Subject: Automatic rhinestone setting machine for small garment workshops

Hello,

We are a start-up. Several garment workshops have agreed to put our first machines to work this season, and after that we expect to sell 60 a year. We need an automatic rhinestone setting machine with one head and two feeders, so that two colours can be mixed in one pattern.

It sets hot-fix stones (glue on the back that melts with heat) on cotton cloth about 0.4 mm thick. The first stones are SS10, 2.8 mm across and 1.1 mm high. The field is 900 x 450 mm, with up to 2 kg of cloth loaded. We want 100 stones a minute, each within 0.3 mm of its place. An operator should be able to empty a colour and refill it in five minutes without tools.

The machine stands in a bay 3.4 m wide and 1.6 m deep. The work surface should be 700 to 860 mm high. People will lean on its front edge, so allow 500 N anywhere along it. The whole machine must stay under 500 kg, as it is rolled into place.

Each workshop has a 230 V earthed socket (CEE 7/7), from which we may draw 500 W, and air at 5 to 6 bar on an 8 mm hose with a 7.2 mm quick coupling. One stop button by the operator must take power off every drive and let the air out.

These first users are far from us and have only hand tools. Motors, bearings and other bought drive parts must be standard types that they can get from a local dealer.

Our maker is a steel fabricator with a small machine shop. It will not cut moulds or press tools for this volume, and one fitter builds each machine.

Regards

---

**1. What 100 stones a minute asks for**

Each stone gets 0.60 s for picking, carrying, pressing and melting. Placing within 0.3 mm calls for a stiff head and fine steps. The other loads are 2 kg of cloth and a 500 N lean on the front edge.

**2. Heat from below, so the head stands still**

A hot tip above the stone must heat through 1.1 mm of glass. At a diffusivity of 0.5 mm²/s that takes about 1.1²/0.5 = 2.4 s, which is too slow. I use a 28 kHz ultrasonic horn under the cloth, which heats at the glue.

The horn must face the nozzle. A travelling head would need a second carriage under the table, kept in line with the first. I therefore fix both and move the cloth. This takes width: a 1330 mm frame with 920 mm of travel sweeps 2250 mm. With guides and pedestals outside that, the table is 3000 x 1420 mm, which the bay allows.

**3. A beam that does not lift under the blow**

The 12 mm air cylinder presses with 56 N at 5 bar (113 mm² x 0.5 MPa). The beam is 100 x 150 x 5 steel tube over a clear 2700 mm. It lifts FL³/48EI = 0.015 mm, with I = 7.5 million mm⁴. The nozzle is 250 mm ahead of the beam's axis, and the beam's twist adds about 0.004 mm there. Its underside is 140 mm over the table, so the X motor passes beneath with 28 mm to spare.

**4. One swing chooses the colour**

A single pick-up place would need a slide to shift the feeders. Instead, two discs lean 35° toward the nozzle, one on each side, and the nozzle swings to either.

- The swing motor is rated at 0.6 N m. I allow 8 x 10⁻⁴ kg m² for what swings, so it reaches 800°/s in about 0.02 s, and 35° takes 0.062 s.
- Picking takes 18 mm of stroke and setting up to 50 mm. At 700 mm/s these are 0.026 and 0.071 s each way.
- All moves together take 2 x (0.062 + 0.026 + 0.071) = 0.32 s. That leaves 0.28 s for valves, suction and melting.
- The encoder's 20,000 counts a turn give 0.05 mm at the cloth, 170 mm below the pivot.

**5. Stones that lie the right way up**

Each disc has 48 pockets, 3.2 mm wide and 0.3 mm deep. A stone with its glue down is held by its girdle. One on its crown stands high, and a soft brush sweeps it out. A steel stop takes the nozzle's shoulder with the tip 0.5 mm over the disc, so the blow does not land on the stone. A gate at the drum's lowest point empties it once a thumb screw is undone.

**6. Moving 2.7 m of rail without racking**

Two Y motors would skew the rail if one lost steps. One NEMA 34 motor turns a 20 mm cross shaft through a 2:1 belt, and the shaft drives a belt at each end.

- Y: half of 8.5 N m, doubled, on a 19.1 mm pitch radius gives about 440 N for roughly 28 kg.
- The shaft's two arms twist by different amounts. At full force the ends differ by about 0.04 mm.
- X: half of 2.1 N m on 15.9 mm gives 65 N for about 9 kg with cloth. Felt friction takes some 26 N. The rest moves the frame 3 mm in about 0.05 s, within one swing.

The cross rail is a 6063 extrusion, 80 x 40 mm. Held only at its ends it would sag by up to 1.2 mm under its own weight, so two felt glides carry its middle on the table. Steel blades 5 mm thick join it to the Y guides through slots in the table.

**7. Straight guides on a welded stand**

Machining a 3 m weldment is beyond a small shop. The Y rails sit on 30 x 25 mm bright bars, bolted on after painting and shimmed parallel. Shims 1 to 8 mm thick take up the stand's error.

**8. A table to lean on**

The MDF boards are 25 mm thick, on 30 x 50 x 2 tube arms. With 500 N at the front edge, 500 mm ahead of its support, an arm sees about 74 MPa at its weakest section. S235 yields at 235 MPa. Midway between arms 600 mm apart, the 150 mm of board ahead of them sees 500 x 600/4 / (150 x 25²/6) = 4.8 MPa; MDF breaks at about 18. A recess 200 mm deep brings the operator close to the nozzle.

**9. Wires, air and the stop**

Head wires and air run inside the pedestals and beam, with covered hand holes at the back. The X motor's cable runs in a drag chain. Either of two stop buttons drops a safety relay. That cuts drives and ultrasonic generator through a contactor, takes power from the valves and lets a dump valve shut off the supply and vent the air.

**Making 60 a year**

- Stand and bridge: sawn tube and laser-cut plate, welded and painted. Closed tubes need vent holes.
- Covers, guards and brackets: laser-cut sheet, bent on the brake, so no press tools.
- Cross rail, frame bars and cloth clips: extruded profiles, sawn to length. The sections are my own, so an extruder has to cut three dies, which the buyer has yet to agree to.
- Gear cases, hangers and discs: milled 6061, with the faces that set gears and dowels cut together.
- Pins, spindles, nozzle and horn: turned. Nozzle and horn are hardened.
- Bought: steppers, ball rails, HTD belts, pulleys, bearings, cylinder, valves, switches and electrics.

**Assembly and service**

1. Weld, drill and paint the stand, then level it on its four M16 screws.
2. Shim the Y bars. Fit rails, cross shaft, motor and belts. The shaft is parted by an 8 mm gap: the endless belt goes through it, and the two sliders are set square to each other before the coupling is tightened.
3. Fit the horn, then the boards, screwed from below, then the bridge.
4. Fit the cross rail, its end shims and the clamp frame, then the cabinet and air unit.
5. Hang the head and centre its nozzle on the horn. The feeders locate on dowels.
6. Connect wires and hoses, close the covers, home the axes and try stones on scrap.

The long belts are open lengths held in clamps, so they can be changed with hand tools. The head's and feeders' bearings are pressed in: a screw-drawn puller with sleeves must be designed and shipped with the machine.

**Check against the brief**

- Field 900 x 450 mm: met. Travel is 920 x 470 mm between buffers.
- 2 kg of cloth: met, and counted in the X drive's load.
- 100 stones a minute: to be tested. Moves use 0.32 of 0.60 s.
- Within 0.3 mm: to be tested. Steps are 0.02 mm in Y and 0.03 mm in X.
- Emptying and refilling without tools: met, though stones left in the pockets must be swept out by hand with the lid off. The five minutes are to be tested.
- Bay 3.4 x 1.6 m: met, 3.0 x 1.42 m, or 3.07 m wide over the looped cord and hose.
- Surface height: met, 780 mm.
- 500 N on the front edge: met by calculation.
- Under 500 kg: met on an estimate of 420 kg. Four pads under the low rails take transport casters: swivel casters with 100 mm wheels, 125 mm high, their plates drilled 80 x 60 mm. Each is rated at 250 kg, as on an uneven floor two at opposite corners may have to carry it all, 210 kg each. They hold the feet 33 mm off the floor, and a car jack under the sills lets the machine down.
- 500 W: to be tested. The two supplies and the generator are rated at 650 W together, but the generator fires only while the nozzle is down. If they draw over 500 W, the drivers' current must be lowered, not switched off, while it fires.
- Socket and air connection: met, with a CEE 7/7 plug and a 7.2 mm coupling on 8 mm hose.
- One fitter: to be tried on the first machine. The bridge weighs about 68 kg, so he needs a hoist.
- Stop: met. The button by the touch panel hangs 1.36 m to the right of the nozzle, so an operator in the recess must take a step to reach it. A second one therefore hangs from the beam 0.35 m to the right of the nozzle, 0.49 m from the middle of the recess's edge, with its break contacts in series with the first's.
- Standard motors, belts, bearings and guides: missed for the X motor, met for the rest. The X motor needs a 10 mm shaft with two flats, which not every dealer stocks; before release, one with a stock 8 mm shaft must replace it, with the belt's 200 N pull taken by bearings of the pulley's own. Where these go is still to be worked out: the cross rail's recess is 29 mm high, and 28 mm is free above the motor. The 27 threads under the X rail are drilled from a full-length jig at the nominal 60 mm pitch, because threads drilled through one rail might not match the next. The rail's 4.5 mm holes leave the M4 screws 0.25 mm each way.

Two hazards I do not accept. The first: the blades pass the pedestals at 10 mm, and their screw heads at 7 mm, with no guard, so hands must stay off the table while it runs. Before release, fixed covers must enclose the blades in the 375 mm at each end of the table that the frame never enters, but stay 100 mm clear of its travel, so that it cannot crush a hand against them. The cross rail's opening in them must be kept shut as the rail travels: it is over 45 mm high, so an arm would reach the blades. What shuts it is still to be worked out. The second: with about 440 N, the frame runs 158 mm past the recess's edge, into whoever stands there. A light curtain or a guard must prevent this. The changes required before release are not in the model yet: it still has the X motor with the 10 mm shaft, no covers over the blades and no guard at the recess.

Weak spots:
- X and Y have no encoders. A lost step shows only at the next homing. This stays open: both need closed-loop motors, as the swing has.
- The frame's clips pass just under 4 mm below the gear cases, so a clip that is not pressed home can strike. A switch bar ahead of the cases must be added to stop the frame first.
- Another stone size needs another disc. To change it, two screws of the pick stop come out with a key.

design.py (build123d, millimetres) builds the pieces and their assembly, and ends with product, the parts list, where each made piece names the folder of its shop programs. Its other words: bodies: what moves as one, the first standing still; joins: how the copies of a body hold; joints: a tree, each at 0 in the pose drawn; flexible: thin and springy; stops: copies that meet at the end of a range; couples: gears, screws, belts and cables; cables: drawn only; order: each copy with the way it comes from, and how far; show: about six seconds of the product at work; yearly: how many are made in a year; spec: the ratings, loads, sizes and flows of such a product; drives: what moves each axis; tools: tool points with their payload. Part 1 of 6:

FILE: design.py
"""Single-head rhinestone setting machine with two feeders and a field of 900 x 450."""

import math
from collections import defaultdict
from contextlib import contextmanager
from functools import cache

from build123d import *


# Cut edges are broken 0.2 to 0.5 before coating: small pieces in the tumbler, large blanks and tube ends with a rotary brush.
# The nozzle stands at x = y = 0.
UP, DOWN, LEFT, RIGHT, FORE, AFT = (0, 0, 1), (0, 0, -1), (-1, 0, 0), (1, 0, 0), (0, -1, 0), (0, 1, 0)
SIDES = (-1, 1)
PITCH = {3: 0.5, 4: 0.7, 5: 0.8, 6: 1.0, 8: 1.25, 10: 1.5, 16: 2.0}
CLEAR = {3: 3.4, 4: 4.5, 5: 5.5, 6: 6.6, 8: 9.0}
# Rivet nuts give a thread to walls thinner than the screw
NUT_HOLE, NUT_LENGTH, NUT_THREAD = {4: 6, 5: 7, 6: 9, 8: 11}, {4: 9, 5: 10, 6: 12, 8: 15}, {4: 5, 5: 6, 6: 7, 8: 9}

X_RANGE, Y_RANGE, SWING, STROKE = (-870, 50), (-310, 160), 45, 50

# Table
HALF, TOP, BOARD = 1500, 780, 25
UNDER = TOP - BOARD
TABLE_FRONT, SEAM, CORNER = -580, 605, 50
TABLE_BACK = 840
RECESS_Y, RECESS_IN, RECESS_OUT, RECESS_RADII = -380, 380, 505, (50, 100)
BAND, BAND_HIGH = 2, 28
SLOT_X, SLOT_Y = (1326, 1346), (60, 785)
INSERT_D, INSERT_T, INSERT_PCD, INSERT_SCREWS, HORN_WAY = 70, 3, 54, (90, 210, 330), 34

# Stand. Tubes are (across, high, wall, corner radius)
LEG_TUBE, SIDE_TUBE, SILL_TUBE = (100, 100, 3, 6), (100, 100, 4, 8), (100, 150, 3, 6)
LOW_TUBE, RAIL_TUBE, BEARER_TUBE = (40, 80, 2.5, 5), (40, 100, 3, 6), (40, 100, 4, 8)
POST_TUBE, ARM_TUBE = (40, 40, 2, 4), (30, 50, 2, 4)
FRONT, BACK = -80, 645
TAIL = 830
INNER = HALF - LEG_TUBE[0]
LEG_X, LEG_YS = HALF - LEG_TUBE[0] / 2, (FRONT + LEG_TUBE[1] / 2, BACK - LEG_TUBE[1] / 2)
LOW_Z, LOW_YS = 100, (FRONT + LOW_TUBE[0] / 2, BACK - LOW_TUBE[0] / 2)
LOW_TOP = LOW_Z + LOW_TUBE[1]
RAIL_TOP = UNDER - ARM_TUBE[1]
RAIL_Z = RAIL_TOP - RAIL_TUBE[1]
RAIL_MID, RAIL_BACK = (RAIL_Z + RAIL_TOP) / 2, FRONT + RAIL_TUBE[0]
POST_XS, BEARER_X = (-840, -280, 280, 840), 280
PAD, FOOT, TOE, GUSSET, GUSSET_X = 6, 10, 60, (55, 50, 6), 40
TOE_Y, PAD_HOLE = -(LEG_TUBE[1] + TOE) / 2, 20
CASTER_PAD, CASTER_X, CASTER_BOLTS = (130, 100, 8), 1280, [(x, y) for x in (-40, 40) for y in (-30, 30)]
SHORT_ARMS, LONG_ARMS, END_ARM_X = (100, 385), (570, 640, 1240), 1477
SHORT_ARM_Y, LONG_ARM_Y, END_ARM_Y = -295, -430, -500
TAIL_ARM_X = 1423  # under the middle of the strip of board between the slot and the table's end
ARM_SCREWS, END_ARM_SCREWS = (-240, 240, 660), (-440, -160)
SHELF_X, SHELF_T, SHELF_SCREWS, SHELF_TIE = (865, 1395), 3, (885, 1330), 1230
VENT = 5  # lets the air out of a tube that is welded shut

# Bridge
BEAM_TUBE, PEDESTAL_TUBE, PANEL_TUBE = (100, 150, 5, 10), (150, 100, 5, 10), (80, 60, 3, 6)
BEAM_Y, BEAM_Z, BEAM_CAP, SOLE = 250, 995, 4, 10
BEAM_FACE, BEAM_TOP, BEAM_UNDER = BEAM_Y - BEAM_TUBE[0] / 2, BEAM_Z + BEAM_TUBE[1] / 2, BEAM_Z - BEAM_TUBE[1] / 2
PEDESTAL_X = HALF - PEDESTAL_TUBE[0] / 2
SOLE_BOLTS, DUCT = [(x, y) for x in (-28, 28) for y in (-28, 28)], 32  # about the side rail's middle
HOSE_HOLE, HOSE_HOLE_D, WIRE_HOLE = (180, 1040), 26, 14
BEAM_BACK, DUCT_WIDE, DUCT_BORE = BEAM_Y + BEAM_TUBE[0] / 2, 40, 27  # a wide hole takes the flange of the next wall's grommet
HAND_HOLE, HAND_HOLE_XS, HAND_COVER, HAND_SCREWS = 90, (-1435, 0, 1435), 110, 92  # in the beam's back
DUCT_COVER_X, DUCT_COVER_HALF, DUCT_COVER_H, SPARE_HOLE, BEAM_VENT = (1310, 1460), 38, 15, (-1200, 240), (300, 220, 12)
DUCT_COVER_SCREWS = [(x, BEAM_Y + y) for x in (DUCT_COVER_X[0] - 11, DUCT_COVER_X[1] + 11) for y in (-18, 18)]
FEEDER_DUCT, PANEL_DUCT_Y = (130, 225), 70
PANEL_ARM_X, PANEL_ARM_END, STOP_CAP_T, STOP_CAP_SCREW = 1358, -72, 2, 18
STOP_ARM_X = 350  # holds the second stop button within reach of the recess
PANEL_FOOT, PANEL_YAW, PANEL_TILT, PANEL_RISE = (1350, -52), -18, 12, 141
PANEL, SCREEN, SCREEN_UP = (188, 276, 36), (152, 203), 14
VESA, PANEL_BRACKET_T, PANEL_NECK, PANEL_SCREWS = 75, 8, 60, (56, 80)  # VESA 75

# Ball rails: width, height, hole, counterbore, its depth, block width, length, height, gap under it, holes across, along, thread
RAIL_15 = dict(w=15, h=15, hole=4.5, bore=7.5, deep=5.3, bw=34, bl=61.4, bh=28, gap=4.3, across=26, along=26, m=4)  # HGR15, HGH15CA
RAIL_20 = dict(w=20, h=17.5, hole=6, bore=9.5, deep=8.5, bw=44, bl=77.5, bh=30, gap=4.6, across=32, along=36, m=5)  # HGR20, HGH20CA
RAIL_PITCH, RAIL_END = 60, 20
END_STOP, BUFFER_T = (12, 6, 11), 8  # a saddle on the rail's last hole: behind it, ahead of it, high; and its pad
BUFFER_REACH, END_CAP = END_STOP[1] + BUFFER_T, 11
# Steppers: square, bolt square, pilot, shaft, shaft length, flange, bolt
NEMA_17 = dict(a=42, bolts=31, pilot=22, shaft=5, out=18, flange=8, m=3)
NEMA_24 = dict(a=60, bolts=47.14, pilot=38.1, shaft=8, out=21, flange=5, m=4)
NEMA_24_BELT = dict(NEMA_24, shaft=10, out=24)
NEMA_34 = dict(a=86, bolts=69.6, pilot=73, shaft=14, out=37, flange=10, m=6)
KEY = (5, 2, 25)  # DIN 6885 key of the NEMA 34 shaft: wide, proud, long
PRESS, SLIP = 0.008, 0.02  # on the diameter: bearings' seats, and shafts in hubs
# HTD 5M belts are drawn as their backing; their teeth lie in the pulleys' grooves
BELT_PITCH, BELT_BACK, BELT_LINE, HUB, CHEEK_RING = 5, 1.7, 0.57, 8, 1.5
SENSOR_L, INDEX_L, SENSOR_Z, SENSOR_FOOT, SENSOR_SCREWS, SENSOR_GAP = 40, 22, 20, 28, (21, 14), 1  # M8 x 1 inductive switches
DOWEL, DOWEL_DEEP = (4, 16), 10  # ISO 2338 m6 in reamed H7 holes
DOWEL_SLOT = (6, DOWEL[0] + SLIP)  # the second dowel of a pair goes into a slot that points at the first


def tip_radius(teeth):
    return teeth * BELT_PITCH / math.tau - BELT_LINE


def belt_middle(width):
    """From the end of a pulley's hub to the middle of its belt."""
    return HUB + CHEEK_RING + 1 + width / 2


# Y axis, under the table
Y_BAR, Y_BAR_T, BAR_SHIM, Y_BAR_BOLTS, Y_BAR_SUNK, Y_HOLES, Y_SLIDER = 30, 25, 5, (-300, -120, 120, 300), 0.5, 12, 500
Y_BAR_FACE = INNER - BAR_SHIM - Y_BAR_T
Y_MID = Y_SLIDER + sum(Y_RANGE) / 2
Y_RAIL_HOLES = [RAIL_PITCH * (k - (Y_HOLES - 1) / 2) for k in range(Y_HOLES)]
Y_BLOCKS = [s * (Y_RAIL_HOLES[-1] - BUFFER_REACH - RAIL_20["bl"] / 2 - (Y_RANGE[1] - Y_RANGE[0]) / 2) for s in SIDES]
BLADE_T, BLADE_OUT = 5, Y_BAR_FACE - RAIL_20["bh"]
BLADE_IN = BLADE_OUT - BLADE_T
SHAFT_D, SHAFT_Y, SHAFT_HALF, PILLOW_H, PILLOW_BOLTS, PILLOW_SET = 20, 740, 1445, 28, 80, -15  # KP004 pillow blocks
SHAFT_Z, PILLOW_XS = RAIL_Z - PILLOW_H, (-1430, -BEARER_X, BEARER_X, 1430)
# The shaft is parted beside the motor: the endless belt goes through the gap, and the gantry is set square before the coupling is drawn tight
SHAFT_SPLIT, SHAFT_GAP, SHAFT_CLAMP, SHAFT_CLAMP_SCREWS = 450, 8, (42, 65, 5), [(x, y) for x in (-18, 18) for y in (-15, 15)]
Y_TEETH, Y_BELT, Y_BELT_X, IDLER_Y = 24, 25, 1371, 105
Y_BELT_TOP = SHAFT_Z + tip_radius(Y_TEETH) + BELT_BACK
Y_CLAMP, Y_CLAMP_SCREWS = (48, 80, 6), [(x, y) for x in (-17, 17) for y in (-28, 28)]
IDLER_PLATE_T, IDLER_SCREWS = 6, [(y, RAIL_Z + 20) for y in (-22, 22)]
DRIVE_TEETH, DRIVE_BELT, DRIVE_CENTRES, MOTOR_DROP = (24, 48), 15, 146.25, 20  # belt 475-5M-15
Y_MOTOR_X, Y_MOTOR_PLATE_T, Y_MOTOR_L = BEARER_X + BEARER_TUBE[0] / 2, 6, 118
Y_MOTOR_Y, Y_MOTOR_Z = SHAFT_Y - math.sqrt(DRIVE_CENTRES**2 - MOTOR_DROP**2), SHAFT_Z - MOTOR_DROP
Y_MOTOR_SCREWS = [(y, RAIL_MID + z) for y in (-32, 32) for z in (-25, 25)]
DRIVE_HUB_X, FLAT = Y_MOTOR_X + 36, 0.5  # the hubs look away from the motor, so that the belt runs near its bearing
Y_HUB_X = Y_BELT_X - belt_middle(Y_BELT)
DIMPLE, DIMPLE_SEAT = (5.2, 1), 1.4  # size and depth of the drilled seat, and how deep a set screw's tip goes
SHAFT_DIMPLES = [(x - HUB / 2, way) for x in (-Y_HUB_X, DRIVE_HUB_X) for way in (DOWN, FORE)]
SHORT_SHAFT_DIMPLES = [(Y_HUB_X + HUB / 2, way) for way in (DOWN, AFT)]
Y_SENSORS, Y_SENSOR_X = (-320, 334), Y_BAR_FACE - 3
GUARD_X, GUARD_Y, GUARD_Z, GUARD_SCREWS = (308, 344), (538, 785), (525, 695), (575, 630)
GUARD_BACK_SCREWS, GUARD_SCREW_Z, SHAFT_WAY = (675, 770), 626, 26
TROUGH_X, TROUGH_Y, TROUGH_Z, TROUGH_SCREWS = BLADE_IN - 5.5, (52, 776), (545, 615), (220, 680)
CABLE_CLIP, BLADE_CLIP_Z, BOND_Y = 11, 738, BEAM_Y + 70  # from the clip's cable to its screw; places of the clip and of the stand's earth screw
# Drag chain to the X motor: across, high, bend radius, long; its ends' mouths look forward
CHAIN, CHAIN_X, CHAIN_Z, CHAIN_MOUTHS, CHAIN_END_L, CHAIN_SHEET = (25, 15, 45, 500), 1314, 605, (525, 520), 30, 2
CHAIN_FLOOR, CHAIN_ROOF = CHAIN_Z - CHAIN[1] / 2, CHAIN_Z + 2 * CHAIN[2] + CHAIN[1] / 2
CHAIN_SCREWS, CHAIN_BRACKET_SCREWS = [(x, CHAIN_END_L / 2) for x in (-6, 6)], [(y, 689) for y in (562, 580)]
TRAY_Y, TRAY_SCREWS = (170, 570), (200, 520)

# Cross rail and X axis; the rail's own y and z count from its front lower edge
CROSS_Y, CROSS_Z, CROSS_W, CROSS_H = 520, TOP + 5, 80, 40
CROSS_FLOOR, CROSS_ROOF, CROSS_RECESS, CROSS_WALL = 5, 6, 24, 10
SHIM, RAIL_GLIDE, RAIL_GLIDE_XS = 1, (200, 60, CROSS_Z - TOP), (-400, 400)
CROSS_WEB, CROSS_HALF = CROSS_RECESS + CROSS_WALL / 2, BLADE_IN - SHIM
X_CABLE_X, X_CABLE_Y = BLADE_IN - 4.5, CROSS_Y + CROSS_W + 6  # the X motor's cable rises behind the right blade
CROSS_PORTS = [(y, z) for y in (CROSS_WEB, CROSS_W - CROSS_WALL / 2) for z in (8, 32)]
X_HOLES, X_TEETH, X_BELT, X_BELT_Z, X_PULLEY_X, X_PULLEY_Y, X_MOTOR_L = 27, 20, 10, 21, 1280, 30, 67
X_RAIL_HOLES = [RAIL_PITCH * (k - (X_HOLES - 1) / 2) for k in range(X_HOLES)]
X_BLOCKS = [s * (X_RAIL_HOLES[-1] - BUFFER_REACH - RAIL_15["bl"] / 2 - (X_RANGE[1] - X_RANGE[0]) / 2) for s in SIDES]
X_BELT_FACE = X_PULLEY_Y - tip_radius(X_TEETH) - BELT_BACK
X_SENSORS, X_SENSOR_Y, X_SENSOR_OUT, X_IDLER_PLATE_T, X_TENSION = (-750, 750), 54, 7, 6, 4
CARRIAGE_L, CARRIAGE_T, CARRIAGE_WEB, CARRIAGE_SCREWS = 900, 4, -7, (-420, -140, 140, 420)
X_CLAMP, X_CLAMP_SCREWS = (70, 24, 5), [(x, z) for x in (-26, 26) for z in (-8, 8)]
DOG_SCREWS = [(x, 4) for x in (-12, 12)]

# Clamp frame; across a bar, s counts from its outer edge
FRAME_L, FRAME_W, FRAME_X, FRAME_Y, GLIDE = 1330, 660, -sum(X_RANGE) / 2, 102, 1
FRAME_Z = TOP + GLIDE
BAR_W, BAR_H, BAR_BOX, BAR_WALL, BEAD, BEAD_NECK = 56, 12, 32, 2.5, 38, 0.6
KEY_T, KEY_L, KEY_Z, KEY_SCREWS = 6, 95, 2, (36, 80)
CLOTH, CLIP_L, CLIP_GAP, CLIPS, GLIDE_XS = 0.4, 235, 3, (2, 5, 2), (-480, 0, 480)
CLIP_INSIDE, CLIP_BARBS, CLIP_WALL, CLIP_CROWN, CLIP_LIP = 17.8, 16.9, 1, 3, 15  # it is narrower than the bare bead, so that it holds the thinnest cloth

# Head; its own z counts from the swing pivot
PIVOT_Z, TIP_Z = 950, 830.5
HEAD_HALF, HEAD_TOP, HEAD_FRONT, HEAD_COVER_T, COVER_T, CHEEK_T = 58, 124, -32, 2.5, 1.5, 10
CHEEK_IN, CHEEK_MID = HEAD_HALF - CHEEK_T, HEAD_HALF - CHEEK_T / 2
BACK_PLATE, BACK_T = (150, 117), 12
BACK_FACE = BEAM_FACE - BACK_T
BACK_BOLTS, HEAD_DUCT_Z = [(x, z) for x in (-130, 130) for z in (48, 98)], 72
CHEEK_SCREWS = [(s * CHEEK_MID, z) for s in SIDES for z in (30, 100)]
COVER_FRONT_ZS, COVER_TOP_Y, COVER_HOLE, LOOM_HOLE = (42, 77, 112), 150, (15, 30), (-27, 105)
TONGUE_Z, TONGUE_L, TONGUE_LEAN, TONGUE_HALF = 30, 60, 12, (33, 26)
PIVOT_PLATE_Y, PIVOT_PLATE_T, PIVOT_PLATE_ZS = 28, 10, (45, 95)
SWING_MOTOR_Y, SWING_MOTOR_L, ENCODER, HOUSING_D, HOUSING_FLANGE = 105, 56, (48, 20), 56, (78, 8)
HOUSING_Y, HOUSING_PCD, BEARING_6000, BEARING_GAP = PIVOT_PLATE_Y + PIVOT_PLATE_T, 46, (10, 26, 8), 10
BEARING_END = HOUSING_Y + 2 * BEARING_6000[2] + BEARING_GAP
COUPLING_Y, COUPLING, COUPLING_SET = 68, (25, 26), (5, 21)
HOLDER_Y, HOLDER_HALF, HOLDER_TAIL, HOLDER_NOSE, HOLDER_FOOT, SWING_SEAT = (12, 24), 12, 41, 9, 7.5, 12
# ISO 6432 cylinder 12 x 50: nose M16 x 1.5, rod M6, ports M5
NOSE, ROD_THREAD, ROD_OUT, BARREL = 17, 16, 22, 50 + STROKE
CYLINDER_D, STROKE_SWITCH_ZS = 13.3, (BARREL - 19, BARREL - 19 - STROKE)  # a switch beside the piston's magnet at each end of the stroke
NOZZLE_L, NOZZLE_D, NOZZLE_ON, NOZZLE_PORT, NOZZLE_BORE, NOZZLE_FLATS = 43.5, 10, 8, 25.5, 1.4, (8, 23.5, 12)  # flats: across, height, width
NOZZLE_NECK, NOZZLE_CUP, NOZZLE_BORE_L = (5, 15.5), 2.6, 9  # the shoulder over the neck meets the pick stop; the cup centres the stone's crown
ROD_END = TIP_Z - PIVOT_Z + NOZZLE_L - NOZZLE_ON
CYLINDER_Z = ROD_END + ROD_THREAD + ROD_OUT
SWITCH, SWITCH_Z, SWITCH_Y, SWITCH_SCREWS = (40, 28), -62, -18, [(-10, -6), (10, -6)]
SWITCH_PORT, TEE = (SWITCH[0] / 2 + 6, -SWITCH[1] / 2, -10), (20, 13)  # the tee's run and branch
POINTER, POINTER_AT, POINTER_SCREW = (12, 38), (52, 52, -2), (39, -8)
FILTER_X, FILTER_SCREWS = 90, [(-9, 94), (9, 94)]
HANGER_X, HANGER_T, HANGER_TOP, HANGER_BOLTS = (102, 150), 15, 10, [(114, -8), (138, -8)]
HANGER_DOWELS = [(108, 3), (144, -18)]

# Feeders; their own x runs up the slope and z along the spindle, from the disc's top
# The pockets are as deep as the girdle of an SS10 stone, 2.8 x 1.1. One that lies glue side down is held by its girdle, and the bristles slide over its crown;
# one that lies on its crown stands on 1.5 with its girdle 0.55 over the disc, and the brush sweeps it out
LEAN, PICK_REACH, POCKET_R, PICK_X, POCKETS, POCKET = 35, 138, 60, -30, 48, (3.2, 0.3)
FEEDER_Y = math.sqrt(POCKET_R**2 - PICK_X**2)
PICK_ANGLE = math.degrees(math.atan2(FEEDER_Y, PICK_X))
DISC_D, DISC_T, DISC_DISH, GRIP_R, DRIVE_PIN_R, PIN_HOLES = 130, 4, (56, 1), 21, 11, (2.98, 3.1)
DRUM_D, DRUM_IN, DRUM_TOP, LID_T, LID_HOLE, BRUSH_R = 150, 131, 14, 2, 62, 58
BRISTLES, BRUSH_STEM, THUMB_SCREW_L = 7, (10, 24), 25
PICK_STOP_T, PICK_STOP_HOLE, PICK_STOP_SCREW, GATE_W, GATE_SILL = 2, 7, 15, 24, -1
BASE_TOP, BASE_UNDER, BASE_BOSS, BASE_SPIGOT = -5, -10, -19.5, 1.5
BEARING_688, SPINDLE_SEAT = (8, 16, 5), -8
MODULE, WHEEL_TEETH, PINION_TEETH, BACKLASH, WHEEL_Z, INDEX_AT = 1, 90, 18, 0.08, (-25, -20), (15, 25)
GEAR_CENTRES = MODULE * (WHEEL_TEETH + PINION_TEETH) / 2
CASE_R, CASE_END, CASE_UNDER, CASE_FLOOR, CASE_ARM, DISC_MOTOR_L = 50.5, 78, -30, 4, (-2, 49), 48
GEAR_ROOM, CASE_FILLET = CASE_R - 3, 6
CASE_SCREWS = [(x, s * y) for x, y in ((36, 43), (52, 33)) for s in SIDES]
CASE_BOLTS, CASE_DOWELS = ([(x, BACK_FACE - HANGER_T / 2 - FEEDER_Y) for x in xs] for xs in ((14, 34), (44, 4)))
# All screws pass through the acrylic into the base; the lid fits one way only
DRUM_R, DRUM_SCREWS, LID_SCREWS = (DRUM_D + DRUM_IN) / 4, [s * PICK_ANGLE + e * PICK_STOP_SCREW for s in SIDES for e in SIDES], (-30, 30, 180)

# Box on the head, the ejector's hood beside it, and the valves on the beam's back
BOX_HALF, BOX_H, BOX_Y, BOX_T, BOX_BASE_T = 81, 183, (190, 250), 1.5, 3
WINDOW, WINDOW_Z, DISPLAY_SCREWS = (83, 57), 114, [(x, z) for x in (-48, 48) for z in (-28, 28)]
BOX_SCREW_Y, BOX_SCREW_ZS, BOX_FEET, BOX_DUCT_Y, STANDOFF = 237, (30, 150), [(-45, 220), (45, 220)], 228, 8
PCB, PCB_Z, PCB_HOLES = (120, 80, 1.6), 95, [(x, y) for x in (-55, 55) for y in (-35, 35)]
PLUGS = {"supply": -42, "left index": -28, "swing home": -16.5, "vacuum": -5, "stroke": 8, "valves": 22, "right index": 34.5, "pointer": 45}  # along its lower edge
HOOD_X, HOOD_HALF, HOOD_H = (84, 200), 29, 21
HOOD_SCREWS = [(x, BEAM_Y + s * (HOOD_HALF + 8)) for x in (100, 184) for s in SIDES]
EJECTOR, EJECTOR_X, EJECTOR_SCREWS, VALVE_DUCT_X = (50, 28, 17), 118, (-19, 19), 180  # under the hood
# The valves stand on the beam's back, with their ports inside it
VALVE_X, VALVE_PLATE_T, VALVE_SCREWS, MANIFOLD, VALVE, VALVE_PITCH, VALVE_FITTING = 140, 3, (-31, 31), (74, 20, 50), (15, 32, 80), 16, (10, 15)
VALVE_PORTS = {name: (VALVE_PITCH * (k % 3 - 1), 10 - 20 * (k // 3)) for k, name in enumerate(("down", "ejector", "blow-off", "up", "socket", "supply"))}

# Ultrasonic stack: two half waves of 28 kHz on the transducer
HALF_WAVE, HORN_TIP, HORN_D, NODE, TRANSDUCER_L = 92, 12, 30, (50, 4), 90
NODE_Z = TOP - 1.5 * HALF_WAVE + NODE[1] / 2
HORN_SPANNER = (5, 4, -75)  # holes for a pin spanner: size, depth, height
HORN_BRACKET_T, HORN_BOLTS, RING_PCD, RING_H, SPIGOT = 5, [(-42, 684), (42, 684)], 66, 12, 12
CAN, CAN_BOTTOM, CAN_HOLE_Z, CAN_HOLE, CAN_BOND_X = (56, 2), 482, 552, 11, -36
CAN_SCREW_Z = NODE_Z - RING_H - SPIGOT / 2
COIL_X, COIL_SCREWS = -105, (-22, 22)

# Cabinet; its own origin is the middle of its underside
CABINET, CABINET_AT, CABINET_T, PANEL_T, LIP = (306, 480, 398), (1055, 170, 198), 2, 1.5, 22
CABINET_MOUNTS = [(x, y) for x in (-130, 130) for y in (-185, 185)]
CABINET_SCREWS = [(s * (CABINET[1] / 2 - 14), z) for s in SIDES for z in (50, CABINET[2] - 12)]
BREAKER_Z, BEZEL, BREAKER_WINDOW, START_Z, ISOLATOR_Z, FAN_Z = 159, (105, 95, 3), (54.5, 46), 246, 300, 310
BEZEL_SCREWS = [(x, z) for x in (-44, 44) for z in (-39, 39)]
BREAKER_SCREWS, ISOLATOR_SCREWS, FAN_SCREWS = (-34, 34), (-24, 24), [(x, z) for x in (-35.75, 35.75) for z in (-35.75, 35.75)]
BREAKER, DIN_RAIL, PILLAR = (54, 82, 45), (35, 7.5, 1, 90), 60  # DIN 43880, three modules: wide, high, nose; EN 60715 rail: wide, deep, thick, long
DIN_FACE = PILLAR + DIN_RAIL[2] - DIN_RAIL[1]
GLAND_X, EXIT_XS, EXIT_D, ENTRY_Z = -105, (-45, 5, 55, 105), 32, 170
EARTH_AT, BOND_AT, SIDE_BOND, LID_BOND, LUG = (-75, 215), (-40, 215), (180, 330), (0, 150), (14, 0.8)  # earth studs, and their lugs' reach and thickness
# Gear on the cabinet's floor: (across, along, high), places
GEAR = {
    "Supply 48 V": ((50, 215, 115), [(-112, 55)]),
    "Supply 24 V": ((30, 129, 97), [(-55, 90)]),
    "Y driver": ((52, 130, 97), [(0, 90)]),
    "Driver": ((34, 100, 76), [(55, 90)]),
    "Swing driver": ((34, 116, 76), [(105, 90)]),
    "Disc driver": ((22, 70, 55), [(85, -90), (120, -90)]),
    "Controller": ((40, 130, 110), [(35, -85)]),
    "Contactor": ((45, 70, 86), [(-40, -90)]),
    "Safety relay": ((22.5, 99, 114), [(-1, -90)]),
    "Mains filter": ((45, 65, 30), [(-110, -115)]),
    "Earth bar": ((14, 60, 20), [(-78, -30)]),
}
GEAR_EAR = 6
GENERATOR, GENERATOR_AT = (140, 280, 190), (1322, 250)
FILTER_BOND, GENERATOR_BOND, SHELF_BOND = (15, 0, GEAR["Mains filter"][0][2] - 10), (-45, GENERATOR[1] / 2, 60), (1277, 450)  # earth screws and stud
GENERATOR_SCREWS = [(x, s * (GENERATOR[1] / 2 + 8)) for x in (-50, 50) for s in SIDES]
AIR_AT, AIR_PITCH, AIR_SCREWS, AIR_FEET, AIR_T = (-1245, 300, 385), 76, (-20, 20), (-24, 24), 3
AIR_WALL, AIR_FOOT_Y = AIR_AT[1] + 28, 24
DUMP_AT, DUMP_SCREWS, DUMP_PORT, DUMP_COIL = (-1350, AIR_WALL + AIR_T, AIR_AT[2]), (-12, 12), (32, 22), 70  # behind the bracket
MAINS_PLUG, AIR_PLUG = (1250, 820, 18.5), (-1250, 830, 7)  # on the floor behind the stand


# Sketch and feature helpers

BASE = (Align.CENTER, Align.CENTER, Align.MIN)


def polar(r, angle):
    return r * math.cos(math.radians(angle)), r * math.sin(math.radians(angle))


def square(pitch):
    return [(x * pitch / 2, y * pitch / 2) for x in SIDES for y in SIDES]


def outline(points):
    """A face through corner points; a third number rounds that corner."""
    spots, runs = [Vector(*p[:2]) for p in points], []
    for k, p in enumerate(spots):
        r = points[k][2] if len(points[k]) > 2 else 0
        a, b = (spots[k - 1] - p).normalized(), (spots[(k + 1) % len(spots)] - p).normalized()
        half = math.radians(a.get_angle(b)) / 2
        runs.append((p + a * (r / math.tan(half)), p + (a + b).normalized() * (r / math.sin(half) - r), p + b * (r / math.tan(half))) if r else (p,))
    edges = []
    for run, following in zip(runs, runs[1:] + runs[:1]):
        if len(run) == 3:
            edges.append(Edge.make_three_point_arc(*run))
        if (following[0] - run[-1]).length > 1e-6:
            edges.append(Edge.make_line(run[-1], following[0]))
    return Face(Wire(edges))


def both_sides(points):
    """The right half of an outline, from below upward, and its mirror image."""
    return [*points, *((-p[0], *p[1:]) for p in reversed(points) if p[0])]


def folded(points, t, radius=None):
    """The section of bent sheet: the points trace one face, and the sheet lies to their left. A third number is that face's radius."""
    spots = [Vector(*p[:2]) for p in points]
    ways = [(b - a).normalized() for a, b in zip(spots, spots[1:])]
    near, far = [], []
    for k, p in enumerate(spots):
        a, b = ways[max(k - 1, 0)], ways[min(k, len(ways) - 1)]
        q = p + Vector(-a.Y - b.Y, a.X + b.X) * (t / (1 + a.dot(b)))
        turn = round(a.cross(b).Z, 6)
        r = points[k][2] if len(points[k]) > 2 else (radius or t) + t * (turn > 0)
        near.append((p.X, p.Y, r if turn else 0))
        far.append((q.X, q.Y, r - math.copysign(t, turn) if turn else 0))
    return outline(near + far[::-1])


def toothed(teeth):
    """An involute spur gear of 20 degrees with a tooth on +x."""
    pitch = MODULE * teeth / 2
    base, tip, root = pitch * math.cos(math.radians(20)), pitch + MODULE, pitch - 1.25 * MODULE

    def involute(r):
        angle = math.acos(min(base / r, 1))
        return math.degrees(math.tan(angle) - angle)

    def spot(r, k, side):
        half = math.degrees((math.pi * MODULE / 2 - BACKLASH) / 2 / pitch) + involute(pitch) - involute(r)
        return Vector(*polar(r, k * 360 / teeth + side * half))

    start, edges = max(base, root), []
    for k in range(teeth):
        for side in SIDES:
            edges.append(Edge.make_three_point_arc(*(spot(r, k, side) for r in (start, (2 * start + tip) / 3, tip))))
            if start > root:
                edges.append(Edge.make_line(spot(root, k, side), spot(start, k, side)))
        edges += [Edge.make_line(spot(tip, k, -1), spot(tip, k, 1)), Edge.make_line(spot(root, k, 1), spot(root, k + 1, -1))]
    return Face(Wire(edges))


def prism(face, plane, start, end, mode=Mode.ADD):
    """Extrudes a sketch, laid on the plane, from start to end along the plane's normal."""
    extrude(plane.offset(start) * face, end - start, dir=plane.z_dir, mode=mode)


def turned(profile, mode=Mode.ADD):
    """Revolves corner points (radius, z) about z."""
    revolve(Plane.XZ * outline(profile), Axis.Z, mode=mode)


def block(x, y, z, mode=Mode.ADD):
    with Locations((sum(x) / 2, sum(y) / 2, sum(z) / 2)):
        Box(abs(x[1] - x[0]), abs(y[1] - y[0]), abs(z[1] - z[0]), mode=mode)


def rods(d, spots, way, length, mode=Mode.ADD):
    with Locations(*(Plane(p, z_dir=way) for p in spots)):
        Cylinder(d / 2, length, align=BASE, mode=mode)


def holes(d, spots, way, depth):
    rods(d, spots, way, depth, Mode.SUBTRACT)


def drill_points(d, spots, way):
    """The cone that a 118 degree drill leaves under its full diameter."""
    high = d / 2 / math.tan(math.radians(59))
    with Locations(*(Plane(p, z_dir=way) for p in spots)):
        Cone(d / 2, 0, high, align=BASE, mode=Mode.SUBTRACT)


def pilots(spots):
    """For the screws that hold a board from below."""
    holes(3.4, [(x, y, -BOARD) for x, y in spots], UP, 19)
    drill_points(3.4, [(x, y, 19 - BOARD) for x, y in spots], UP)


def tapped(m, spots, way, depth):
    """Blind threads; the core hole goes three pitches deeper."""
    holes(m, spots, way, depth)
    holes(round(m - PITCH[m], 1), spots, way, depth + 3 * PITCH[m])


def countersunk(m, spots, way, depth, head=None):
    """Clearance holes for ISO 10642 screws."""
    holes(CLEAR[m], spots, way, depth)
    r = (head or 2.24 * m) / 2
    with Locations(*(Plane(p, z_dir=way) for p in spots)):
        Cone(r, CLEAR[m] / 2, r - CLEAR[m] / 2, align=BASE, mode=Mode.SUBTRACT)


def rounded_box(w, h, r):
    return outline([(x * w / 2, y * h / 2, r) for x, y in ((-1, -1), (1, -1), (1, 1), (-1, 1))])


def slot(x, y, length, width, upright=False):
    return rounded_box(*((width, length) if upright else (length, width)), width / 2).moved(Location((x, y)))


def dowel_slot(first, second):
    angle = math.degrees(math.atan2(second[1] - first[1], second[0] - first[0]))
    return slot(0, 0, *DOWEL_SLOT).moved(Location(second, angle))


def tube(section, plane, start, end):
    w, h, wall, r = section
    prism(Face(rounded_box(w, h, r).outer_wire(), [rounded_box(w - 2 * wall, h - 2 * wall, r - wall).outer_wire()]), plane, start, end)


def vent(section, x=0, y=0):
    holes(VENT, [(x, y, -section[1] / 2)], UP, section[2])


ALONG_X, ALONG_Y, ALONG_Z = Plane.YZ, Plane.XZ, Plane.XY  # sketches in (y, z), (x, z) and (x, y); ALONG_Y counts toward -y


def prism_y(face, y0, y1, mode=Mode.ADD):
    prism(face, ALONG_Y, -y1, -y0, mode)


def feeder_place(side):
    """The disc lies square to the nozzle when that has swung out by LEAN, with a pocket on the nozzle's line."""
    c, s = polar(1, LEAN)
    return Location(Plane((side * (PICK_REACH * s - PICK_X * c), FEEDER_Y, PIVOT_Z - PICK_REACH * c - PICK_X * s), x_dir=(side * c, 0, s), z_dir=(-side * s, 0, c)))


def spot(place, point):
    return tuple((place * Pos(*point)).position)


HEAD = Pos(0, 0, PIVOT_Z)
PANEL_STAND = Pos(*PANEL_FOOT, BEAM_Z + PANEL_TUBE[1] / 2) * Rot(0, 0, PANEL_YAW)
PANEL_BACK = Rot(90 - PANEL_TILT, 0, 0) * Pos(0, PANEL_RISE, 0)


# Stand


PAD_OUTLINE = both_sides([(LEG_TUBE[0] / 2 - 2, 2 - LEG_TUBE[1] / 2 - TOE, 6), (LEG_TUBE[0] / 2 - 2, LEG_TUBE[1] / 2 - 2, 6)])


def make_foot_pad():
    with BuildPart() as p:
        prism(outline(PAD_OUTLINE), ALONG_Z, 0, PAD)
        holes(PAD_HOLE, [(0, TOE_Y, 0)], UP, PAD)
    return p.part


def make_foot_plate():
    with BuildPart() as p:
        prism(rounded_box(LEG_TUBE[0], LEG_TUBE[1] + TOE, 4).moved(Location((0, -TOE / 2))), ALONG_Z, 0, FOOT)
        holes(16, [(0, TOE_Y, FOOT)], DOWN, FOOT)  # M16 for a levelling screw
    return p.part


def make_gusset():
    long, high, t = GUSSET
    with BuildPart() as p:
        prism(outline([(0, 0), (0, high), (-6, high), (-long, 6), (-long, 0)]), ALONG_X, -t / 2, t / 2)
    return p.part


def make_leg():
    with BuildPart() as p:
        tube(LEG_TUBE, ALONG_Z, 0, RAIL_Z - PAD - FOOT)
        holes(VENT, [(0, LEG_TUBE[1] / 2, 400)], FORE, LEG_TUBE[2])
    return p.part


def make_sill():
    half = (LEG_YS[1] - LEG_YS[0] - LEG_TUBE[1]) / 2
    with BuildPart() as p:
        tube(SILL_TUBE, ALONG_Y, -half, half)
        holes(NUT_HOLE[6], [(x, AIR_WALL + AIR_FOOT_Y - sum(LEG_YS) / 2, SILL_TUBE[1] / 2) for x in AIR_FEET], DOWN, SILL_TUBE[2])
        vent(SILL_TUBE)
    return p.part


def make_low_rail():
    with BuildPart() as p:
        tube(LOW_TUBE, ALONG_X, -INNER, INNER)
        holes(NUT_HOLE[5], [(x, 0, LOW_TUBE[1] / 2) for x in SHELF_SCREWS], DOWN, LOW_TUBE[2])
        holes(VENT + 1.5, [(0, 0, -LOW_TUBE[1] / 2)], UP, LOW_TUBE[2])
    return p.part


def make_low_tie():
    half = (LOW_YS[1] - LOW_YS[0] - LOW_TUBE[0]) / 2
    with BuildPart() as p:
        tube(LOW_TUBE, ALONG_Y, -half, half)
        vent(LOW_TUBE)
    return p.part


def make_caster_pad():
    with BuildPart() as p:
        prism(rounded_box(*CASTER_PAD[:2], 4), ALONG_Z, -CASTER_PAD[2], 0)
        holes(8, [(x, y, 0) for x, y in CASTER_BOLTS], DOWN, CASTER_PAD[2])  # M8 for transport casters; the rail lies over some of these, so the screws are 10 long
    return p.part


def make_post():
    with BuildPart() as p:
        tube(POST_TUBE, ALONG_Z, 0, RAIL_Z - LOW_TOP)
        holes(VENT, [(0, POST_TUBE[1] / 2, 60)], FORE, POST_TUBE[2])
    return p.part


def make_right_side_rail():
    w, h, wall, _ = SIDE_TUBE
    with BuildPart() as p:
        tube(SIDE_TUBE, ALONG_Y, -TAIL, -FRONT)
        holes(CLEAR[8], [(x, BEAM_Y + y, h / 2) for x, y in SOLE_BOLTS], DOWN, wall)
        holes(16, [(x, BEAM_Y + y, -h / 2) for x, y in SOLE_BOLTS], UP, wall)  # lets the bolts and their key in
        holes(DUCT_WIDE, [(0, BEAM_Y, h / 2)], DOWN, wall)
        holes(DUCT, [(0, BEAM_Y, -h / 2)], UP, wall)
        holes(NUT_HOLE[8], [(PILLOW_XS[-1] - LEG_X, SHAFT_Y + e * PILLOW_BOLTS / 2, -h / 2) for e in SIDES], UP, wall)
        holes(NUT_HOLE[6], [(-w / 2, IDLER_Y + y, z - RAIL_MID) for y, z in IDLER_SCREWS], RIGHT, wall)
        holes(NUT_HOLE[8], [(-w / 2, Y_MID + y, 0) for y in Y_BAR_BOLTS], RIGHT, wall)
        holes(4, [(-w / 2, y, GUARD_SCREW_Z - RAIL_MID) for y in TROUGH_SCREWS], RIGHT, wall)
        holes(4, [(0, BOND_Y, -h / 2)], UP, wall)  # earth screw, on a face masked from paint
    return p.part


def make_left_side_rail():
    return mirror(make_right_side_rail(), Plane.YZ)


def make_top_rail(front=True):
    w, h, wall, _ = RAIL_TUBE
    with BuildPart() as p:
        tube(RAIL_TUBE, ALONG_X, -INNER, INNER)
        vent(RAIL_TUBE, x=500)
        if front:
            holes(NUT_HOLE[6], [(x, w / 2, z - RAIL_MID) for x, z in HORN_BOLTS], FORE, wall)
            holes(NUT_HOLE[4], [(COIL_X + x, 0, -h / 2) for x in COIL_SCREWS], UP, wall)
            holes(4, [(CAN_BOND_X, 0, -h / 2)], UP, wall)  # the can's earth screw, on a face masked from paint
    return p.part


def make_rear_rail():
    return make_top_rail(front=False)


def make_bearer():
    w, h, wall, _ = BEARER_TUBE
    with BuildPart() as p:
        tube(BEARER_TUBE, ALONG_Y, RAIL_TUBE[0] - TAIL, -RAIL_BACK)
        holes(NUT_HOLE[8], [(0, SHAFT_Y + e * PILLOW_BOLTS / 2, -h / 2) for e in SIDES], UP, wall)
        holes(NUT_HOLE[6], [(w / 2, Y_MOTOR_Y + y, z - RAIL_MID) for y, z in Y_MOTOR_SCREWS], LEFT, wall)
        holes(4, [(w / 2, y, GUARD_SCREW_Z - RAIL_MID) for y in GUARD_BACK_SCREWS], LEFT, wall)
    return p.part


def make_y_bar():
    """Bright bar, bolted on after welding and painting; it is shimmed straight, and parallel to its mate, before the rail covers its bolts."""
    half = Y_RAIL_HOLES[-1] + RAIL_END + 5
    with BuildPart() as p:  # the seat of a size 20 ball rail
        block((0, Y_BAR_T), (-half, half), (-Y_BAR / 2, Y_BAR / 2))
        countersunk(8, [(0, y, 0) for y in Y_BAR_BOLTS], RIGHT, Y_BAR_T, head=HEADS["Countersunk screw"][1][8][0] + 2 * Y_BAR_SUNK)
        tapped(5, [(0, y, 0) for y in Y_RAIL_HOLES], RIGHT, 13)
        tapped(4, [(Y_SENSOR_X - Y_BAR_FACE + SENSOR_SCREWS[0], y + e * SENSOR_SCREWS[1], Y_BAR / 2) for y in Y_SENSORS for e in SIDES], DOWN, 8)
    return p.part


def make_bar_shim():
    """Slips over a Y bar's bolt. It is picked from 1 to 8 thick, with foils, to take up what the welded stand is out."""
    with BuildPart() as p:
        prism(rounded_box(40, Y_BAR, 2), ALONG_X, -BAR_SHIM / 2, BAR_SHIM / 2)
        prism(slot(0, -Y_BAR / 2, Y_BAR + CLEAR[8], CLEAR[8], upright=True), ALONG_X, -BAR_SHIM, BAR_SHIM, Mode.SUBTRACT)
    return p.part


def table_arm(front, back, screws, nuts=()):
    h, wall = ARM_TUBE[1:3]
    with BuildPart() as p:
        tube(ARM_TUBE, ALONG_Y, -back, -front)
        if screws:
            holes(5.5, [(0, y, h / 2) for y in screws], DOWN, wall)
            holes(12, [(0, y, -h / 2) for y in screws], UP, wall)
        if nuts:  # for the belt guard or the drag chain's tray
            holes(NUT_HOLE[4], [(0, y, -h / 2) for y in nuts], UP, wall)
    return p.part


def make_short_arm():
    return table_arm(SHORT_ARM_Y, TAIL, ARM_SCREWS, GUARD_SCREWS)


def make_long_arm():
    return table_arm(LONG_ARM_Y, TAIL, ARM_SCREWS, TRAY_SCREWS)


def make_end_arm():
    return table_arm(END_ARM_Y, BEAM_FACE - 12, END_ARM_SCREWS)


def make_tail_arm():
    return table_arm(BEAM_FACE + BEAM_TUBE[0] + 12, TAIL - 25, ())


def make_shelf():
    x, y = sum(SHELF_X) / 2, sum(LOW_YS) / 2
    with BuildPart() as p:
        prism(rounded_box(SHELF_X[1] - SHELF_X[0], BACK - FRONT - 12, 5), ALONG_Z, 0, SHELF_T)
        holes(CLEAR[5], [(a - x, b - y, 0) for a in SHELF_SCREWS for b in LOW_YS], UP, SHELF_T)
        holes(CLEAR[6], [(CABINET_AT[0] + a - x, CABINET_AT[1] + b - y, 0) for a, b in CABINET_MOUNTS], UP, SHELF_T)
        holes(NUT_HOLE[5], [(GENERATOR_AT[0] + a - x, GENERATOR_AT[1] + b - y, 0) for a, b in GENERATOR_SCREWS], UP, SHELF_T)
        holes(4, [(SHELF_BOND[0] - x, SHELF_BOND[1] - y, 0)], UP, SHELF_T)  # earth stud
    return p.part


def make_air_bracket():
    reach, z = AIR_AT[0] + LEG_X, AIR_AT[2] - LOW_Z - SILL_TUBE[1]
    with BuildPart() as p:
        prism(folded([(0, z + 25), (0, 0), (42, 0)], AIR_T), ALONG_X, -40, reach + 40)
        prism_y(outline([(-40, -1), (40, -1), (40, 25), (110, z - 25), (reach + 40, z - 25, 5), (reach + 40, z + 25, 5), (-40, z + 25, 20)]), -1, 50, Mode.INTERSECT)
        holes(CLEAR[6], [(x, AIR_FOOT_Y, 0) for x in AIR_FEET], UP, AIR_T)
        holes(CLEAR[5], [(reach + x, 0, z) for x in AIR_SCREWS] + [(DUMP_AT[0] + LEG_X + x, 0, z) for x in DUMP_SCREWS], AFT, AIR_T)
    return p.part


# Table


def recess(inset):
    return [(RECESS_IN + inset * 0.55, RECESS_Y + inset, RECESS_RADII[0] + inset), (RECESS_OUT + inset * 0.55, TABLE_FRONT + inset, RECESS_RADII[1] - inset),
        (SEAM, TABLE_FRONT + inset)]


def make_centre_board():
    with BuildPart() as p:
        prism(outline(both_sides([*recess(BAND), (SEAM, TABLE_BACK - BAND)])), ALONG_Z, -BOARD, 0)
        holes(INSERT_D + 0.4, [(0, 0, 0)], DOWN, INSERT_T)
        holes(HORN_WAY, [(0, 0, 0)], DOWN, BOARD)
        holes(2, [(*polar(INSERT_PCD / 2, a), -INSERT_T) for a in INSERT_SCREWS], DOWN, 15)
        pilots([(s * x, y) for s in SIDES for x in (*SHORT_ARMS, LONG_ARMS[0]) for y in ARM_SCREWS])
    return p.part


def make_right_board():
    edge, corner, gap = HALF - BAND, CORNER - BAND, BEAM_TUBE[0] / 2 + 2
    (a, b), (front, back), r = SLOT_X, SLOT_Y, (SLOT_X[1] - SLOT_X[0]) / 2
    with BuildPart() as p:
        prism(outline([(SEAM, TABLE_FRONT + BAND), (edge, TABLE_FRONT + BAND, corner), (edge, BEAM_Y - gap), (b, BEAM_Y - gap),
            (b, front, r), (a, front, r), (a, back, r), (b, back, r),
                       (b, BEAM_Y + gap), (edge, BEAM_Y + gap), (edge, TABLE_BACK - BAND, corner), (SEAM, TABLE_BACK - BAND)]), ALONG_Z, -BOARD, 0)
        pilots([(x, y) for x in LONG_ARMS[1:] for y in ARM_SCREWS] + [(END_ARM_X, y) for y in END_ARM_SCREWS])
    return p.part


def make_left_board():
    return mirror(make_right_board(), Plane.YZ)


def edge_band(points):
    """The points trace the board's edge, with the band to their left."""
    with BuildPart() as p:
        prism(folded(points, BAND), ALONG_Z, -BAND_HIGH / 2, BAND_HIGH / 2)
    return p.part


def make_recess_band():
    return edge_band([*recess(BAND)[::-1], *((-x, *rest) for x, *rest in recess(BAND))])


def make_front_band():
    return edge_band([(HALF - BAND, BEAM_FACE - 2), (HALF - BAND, TABLE_FRONT + BAND, CORNER - BAND), (SEAM, TABLE_FRONT + BAND)])


def make_corner_band():
    return edge_band([(SEAM, TABLE_BACK - BAND), (HALF - BAND, TABLE_BACK - BAND, CORNER - BAND), (HALF - BAND, BEAM_FACE + BEAM_TUBE[0] + 2)])


def make_back_band():
    return edge_band([(-SEAM, TABLE_BACK - BAND), (SEAM, TABLE_BACK - BAND)])


def make_table_insert():
    with BuildPart() as p:
        rods(INSERT_D, [(0, 0, 0)], DOWN, INSERT_T)
        holes(HORN_TIP + 3, [(0, 0, 0)], DOWN, INSERT_T)
        countersunk(3, [(*polar(INSERT_PCD / 2, a), 0) for a in INSERT_SCREWS], DOWN, INSERT_T, head=6)
    return p.part


# Bridge


def make_sole_plate():
    with BuildPart() as p:
        prism(rounded_box(*PEDESTAL_TUBE[:2], PEDESTAL_TUBE[3]), ALONG_Z, 0, SOLE)
        holes(8, [(LEG_X - PEDESTAL_X + x, y, 0) for x, y in SOLE_BOLTS], UP, SOLE)
        holes(DUCT, [(LEG_X - PEDESTAL_X, 0, 0)], UP, SOLE)
    return p.part


def make_pedestal():
    with BuildPart() as p:
        tube(PEDESTAL_TUBE, ALONG_Z, 0, BEAM_UNDER - RAIL_TOP - SOLE)
    return p.part


def make_beam():
    w, h, wall, _ = BEAM_TUBE
    with BuildPart() as p:
        tube(BEAM_TUBE, ALONG_X, BEAM_CAP - HALF, HALF - BEAM_CAP)
        holes(NUT_HOLE[8], [(x, -w / 2, PIVOT_Z + z - BEAM_Z) for x, z in BACK_BOLTS], AFT, wall)
        holes(HOSE_HOLE_D, [(HOSE_HOLE[0], -w / 2, HOSE_HOLE[1] - BEAM_Z)], AFT, wall)
        holes(DUCT, [(SPARE_HOLE[0], SPARE_HOLE[1] - BEAM_Y, h / 2)], DOWN, wall)
        holes(BEAM_VENT[2], [(BEAM_VENT[0], BEAM_VENT[1] - BEAM_Y, h / 2)], DOWN, wall)
        # hand holes, ways for wires and hoses, and threads for what stands on it
        holes(HAND_HOLE, [(x, w / 2, 0) for x in (*HAND_HOLE_XS, VALVE_X)], FORE, wall)
        holes(4, [(x + a, w / 2, z) for x in (*HAND_HOLE_XS, VALVE_X) for a, z in square(HAND_SCREWS)], FORE, wall)
        holes(2 * DUCT, [(PEDESTAL_X - 5, 0, h / 2)], DOWN, wall)
        holes(DUCT, [(0, -w / 2, PIVOT_Z + HEAD_DUCT_Z - BEAM_Z), (PANEL_ARM_X, -w / 2, 0), (STOP_ARM_X, -w / 2, 0)], AFT, wall)
        holes(DUCT, [(s * LEG_X, 0, -h / 2) for s in SIDES], UP, wall)
        holes(HOSE_HOLE_D, [(0, BOX_DUCT_Y - BEAM_Y, h / 2), (VALVE_DUCT_X, 0, h / 2)], DOWN, wall)
        holes(HOSE_HOLE_D, [(s * FEEDER_DUCT[0], FEEDER_DUCT[1] - BEAM_Y, -h / 2) for s in SIDES], UP, wall)
        holes(4, [(x, y - BEAM_Y, h / 2) for x, y in BOX_FEET + HOOD_SCREWS + DUCT_COVER_SCREWS], DOWN, wall)
        holes(3, [(EJECTOR_X, y, h / 2) for y in EJECTOR_SCREWS], DOWN, wall)
    return p.part


def make_beam_cap():
    with BuildPart() as p:
        prism(rounded_box(*BEAM_TUBE[:2], BEAM_TUBE[3]), ALONG_X, -BEAM_CAP / 2, BEAM_CAP / 2)
    return p.part


def hand_cover(t):
    prism_y(rounded_box(HAND_COVER, HAND_COVER, 6), 0, t)
    holes(CLEAR[4], [(x, 0, z) for x, z in square(HAND_SCREWS)], AFT, t)


def make_hand_hole_cover():
    with BuildPart() as p:
        hand_cover(COVER_T)
    return p.part


def make_valve_plate():
    with BuildPart() as p:
        hand_cover(VALVE_PLATE_T)
        prism_y(rounded_box(3 * VALVE_PITCH, 36, 4), 0, VALVE_PLATE_T, Mode.SUBTRACT)
        holes(4, [(x, 0, 0) for x in VALVE_SCREWS], AFT, VALVE_PLATE_T)
    return p.part


def make_duct_cover():
    """Over the right pedestal, where the cables turn into the beam; own z from the beam's top."""
    (a, b), half, t = DUCT_COVER_X, DUCT_COVER_HALF, COVER_T
    h, relief = DUCT_COVER_H - t, 2 * t + 0.5
    with BuildPart() as p:
        prism_y(folded([(a - 17, 0), (a + t, 0), (a + t, h), (b - t, h), (b - t, 0), (b + 17, 0)], t), relief - half, half - relief)
        prism(folded([(t - half, 0.5), (t - half, h), (half - t, h), (half - t, 0.5)], t), ALONG_X, a + relief, b - relief)
        holes(CLEAR[4], [(x, y - BEAM_Y, 0) for x, y in DUCT_COVER_SCREWS], UP, t)
    return p.part

def make_panel_arm():
    w, h, wall, _ = PANEL_TUBE
    on_top = [spot(Pos(-PANEL_ARM_X, 0, -BEAM_Z) * PANEL_STAND, (0, y, 0)) for y in PANEL_SCREWS]
    with BuildPart() as p:
        tube(PANEL_TUBE, ALONG_Y, -BEAM_FACE, -PANEL_ARM_END)
        holes(NUT_HOLE[6], on_top, DOWN, wall)
        holes(WIRE_HOLE, [(0, PANEL_DUCT_Y, h / 2)], DOWN, wall)  # the panel's cable
        for s in SIDES:
            holes(NUT_HOLE[4], [(s * w / 2, PANEL_ARM_END + STOP_CAP_SCREW, 0)], (-s, 0, 0), wall)
    return p.part


def make_stop_arm():
    w, _, wall, _ = PANEL_TUBE
    with BuildPart() as p:
        tube(PANEL_TUBE, ALONG_Y, -BEAM_FACE, -PANEL_ARM_END)
        for s in SIDES:
            holes(NUT_HOLE[4], [(s * w / 2, PANEL_ARM_END + STOP_CAP_SCREW, 0)], (-s, 0, 0), wall)
    return p.part


def make_stop_cap():
    x, t = PANEL_TUBE[0] / 2 + STOP_CAP_T, STOP_CAP_T
    with BuildPart() as p:
        prism(folded([(-x, 30), (-x, -2 * t), (x, -2 * t), (x, 30)], t), ALONG_Z, -PANEL_TUBE[1] / 2, PANEL_TUBE[1] / 2)
        holes(22.3, [(0, -2 * t, 0)], AFT, t)  # IEC 60947-5-1 mounting hole
        holes(CLEAR[4], [(-x, STOP_CAP_SCREW, 0)], RIGHT, 2 * x)
    return p.part


def make_panel_bracket():
    t, neck, half = PANEL_BRACKET_T, PANEL_NECK / 2, VESA / 2 + 12
    with BuildPart() as p:
        prism(folded([polar(PANEL_RISE, 90 - PANEL_TILT), (0, 0), (PANEL_SCREWS[1] + 12, 0)], t, 1.5 * t), ALONG_X, -neck, neck)
        prism(outline(both_sides([(neck, 50 - PANEL_RISE), (half, -half, 10), (half, half, 6)])), Plane(PANEL_BACK), -t, 0)
        holes(CLEAR[6], [(0, y, 0) for y in PANEL_SCREWS], UP, t)
        holes(CLEAR[4], [spot(PANEL_BACK, (x, y, 0)) for x, y in square(VESA)], -Plane(PANEL_BACK).z_dir, t)
    return p.part


# Y axis


def make_right_blade():
    """Own x from its inner face, y from the slider's middle, z from the belt's back."""
    rail, top, front = RAIL_MID - Y_BELT_TOP, CROSS_Z + CROSS_H - Y_BELT_TOP, CROSS_Y - Y_SLIDER
    half, neck, belt = front + CROSS_W + 4, Y_CLAMP[1] / 2, Y_BELT_X - BLADE_IN
    with BuildPart() as p:
        prism_y(folded([(0, top), (0, 0), (belt + Y_CLAMP[0] / 2 + 1, 0)], BLADE_T), -half, half)
        prism(outline([(neck, -1), (neck, 26), (half, 26, 5), (half, top, 3), (front, top, 3), (front, rail + 90, 10), (-90, rail + 42, 10),
            (-90, 26, 5), (-neck, 26), (-neck, -1)]), ALONG_X, -1, 70, Mode.INTERSECT)
        holes(CLEAR[5], [(0, y + e * RAIL_20["along"] / 2, rail + f * RAIL_20["across"] / 2) for y in Y_BLOCKS for e in SIDES for f in SIDES], RIGHT, BLADE_T)
        holes(CLEAR[5], [(0, front + y, top - CROSS_H + z) for y, z in CROSS_PORTS], RIGHT, BLADE_T)
        holes(5, [(belt + x, y, 0) for x, y in Y_CLAMP_SCREWS], UP, BLADE_T)
        holes(4, [(0, y - Y_SLIDER, z - Y_BELT_TOP) for y, z in [(X_CABLE_Y - CABLE_CLIP, BLADE_CLIP_Z), *CHAIN_BRACKET_SCREWS]], RIGHT, BLADE_T)
    return p.part


def make_left_blade():
    return mirror(make_right_blade(), Plane.YZ)


def shaft(start, end, seats):
    with BuildPart() as p:
        rods(SHAFT_D, [(start, 0, 0)], RIGHT, end - start)
        for x, way in seats:  # of the pulleys' set screws
            mouth = Vector(x, 0, 0) - Vector(way) * SHAFT_D / 2
            holes(DIMPLE[0], [mouth], way, DIMPLE[1])
            drill_points(DIMPLE[0], [mouth + Vector(way) * DIMPLE[1]], way)
    return p.part


def make_cross_shaft():
    return shaft(-SHAFT_HALF, SHAFT_SPLIT - SHAFT_GAP / 2, SHAFT_DIMPLES)


def make_short_shaft():
    return shaft(SHAFT_SPLIT + SHAFT_GAP / 2, SHAFT_HALF, SHORT_SHAFT_DIMPLES)


def make_idler_plate():
    z, t = IDLER_SCREWS[0][1] - SHAFT_Z, IDLER_PLATE_T
    with BuildPart() as p:
        prism(outline(both_sides([(18, -18, 8), (42, z - 14, 8), (42, z + 13, 4)])), ALONG_X, -t / 2, t / 2)
        holes(CLEAR[8], [(-t / 2, 0, 0)], RIGHT, t)
        for y, _ in IDLER_SCREWS:  # slots tension the belt
            prism(slot(y, z, 18, CLEAR[6]), ALONG_X, -t, t, Mode.SUBTRACT)
    return p.part


def make_y_motor_plate():
    t = Y_MOTOR_PLATE_T
    with BuildPart() as p:
        prism(outline(both_sides([(50, -50, 8), (50, RAIL_MID + 38 - Y_MOTOR_Z, 8)])), ALONG_X, 0, t)
        holes(NEMA_34["pilot"] + 0.3, [(0, 0, 0)], RIGHT, t)  # NEMA 34
        holes(6, [(0, y, z) for y, z in square(NEMA_34["bolts"])], RIGHT, t)
        for y, z in Y_MOTOR_SCREWS:  # slots tension the belt
            prism(slot(y, z - Y_MOTOR_Z, 16, CLEAR[6]), ALONG_X, 0, t, Mode.SUBTRACT)
    return p.part


def shaft_way(start, end):
    """A slot, open at the top, lets a guard up round the cross shaft."""
    prism(slot(SHAFT_Y, RAIL_MID, 2 * (RAIL_MID - SHAFT_Z) + SHAFT_WAY, SHAFT_WAY, upright=True), ALONG_X, start, end, Mode.SUBTRACT)


def make_belt_guard():
    """A tray round the motor's belt, hung from a table arm."""
    (inner, outer), (front, back), (low, high), t = GUARD_X, GUARD_Y, GUARD_Z, COVER_T
    with BuildPart() as p:
        prism_y(folded([(inner, low), (outer, low), (outer, high)], t), front + 4, back - 4)
        prism_y(folded([(outer, low + 20), (outer, RAIL_TOP - t), (SHORT_ARMS[1] + 12, RAIL_TOP - t)], t), GUARD_SCREWS[0] - 15, GUARD_SCREWS[1] + 15)
        prism(folded([(inner, front), (outer, front), (outer, back), (inner, back)], t), ALONG_Z, low + 4, high)
        shaft_way(inner, outer + 1)
        holes(CLEAR[4], [(SHORT_ARMS[1], y, RAIL_TOP) for y in GUARD_SCREWS], DOWN, t)
    return p.part


def make_guard_back():
    """Closes the belt guard behind the large pulley."""
    front, back, low, high = Y_MOTOR_Y + 58, GUARD_Y[1], GUARD_Z[0], GUARD_SCREW_Z + 8
    with BuildPart() as p:
        prism(outline([(front, low, 3), (back, low, 3), (back, high, 3), (front, high, 3)]), ALONG_X, Y_MOTOR_X, Y_MOTOR_X + COVER_T)
        shaft_way(Y_MOTOR_X, Y_MOTOR_X + COVER_T)
        holes(CLEAR[4], [(Y_MOTOR_X, y, GUARD_SCREW_Z) for y in GUARD_BACK_SCREWS], RIGHT, COVER_T)
    return p.part
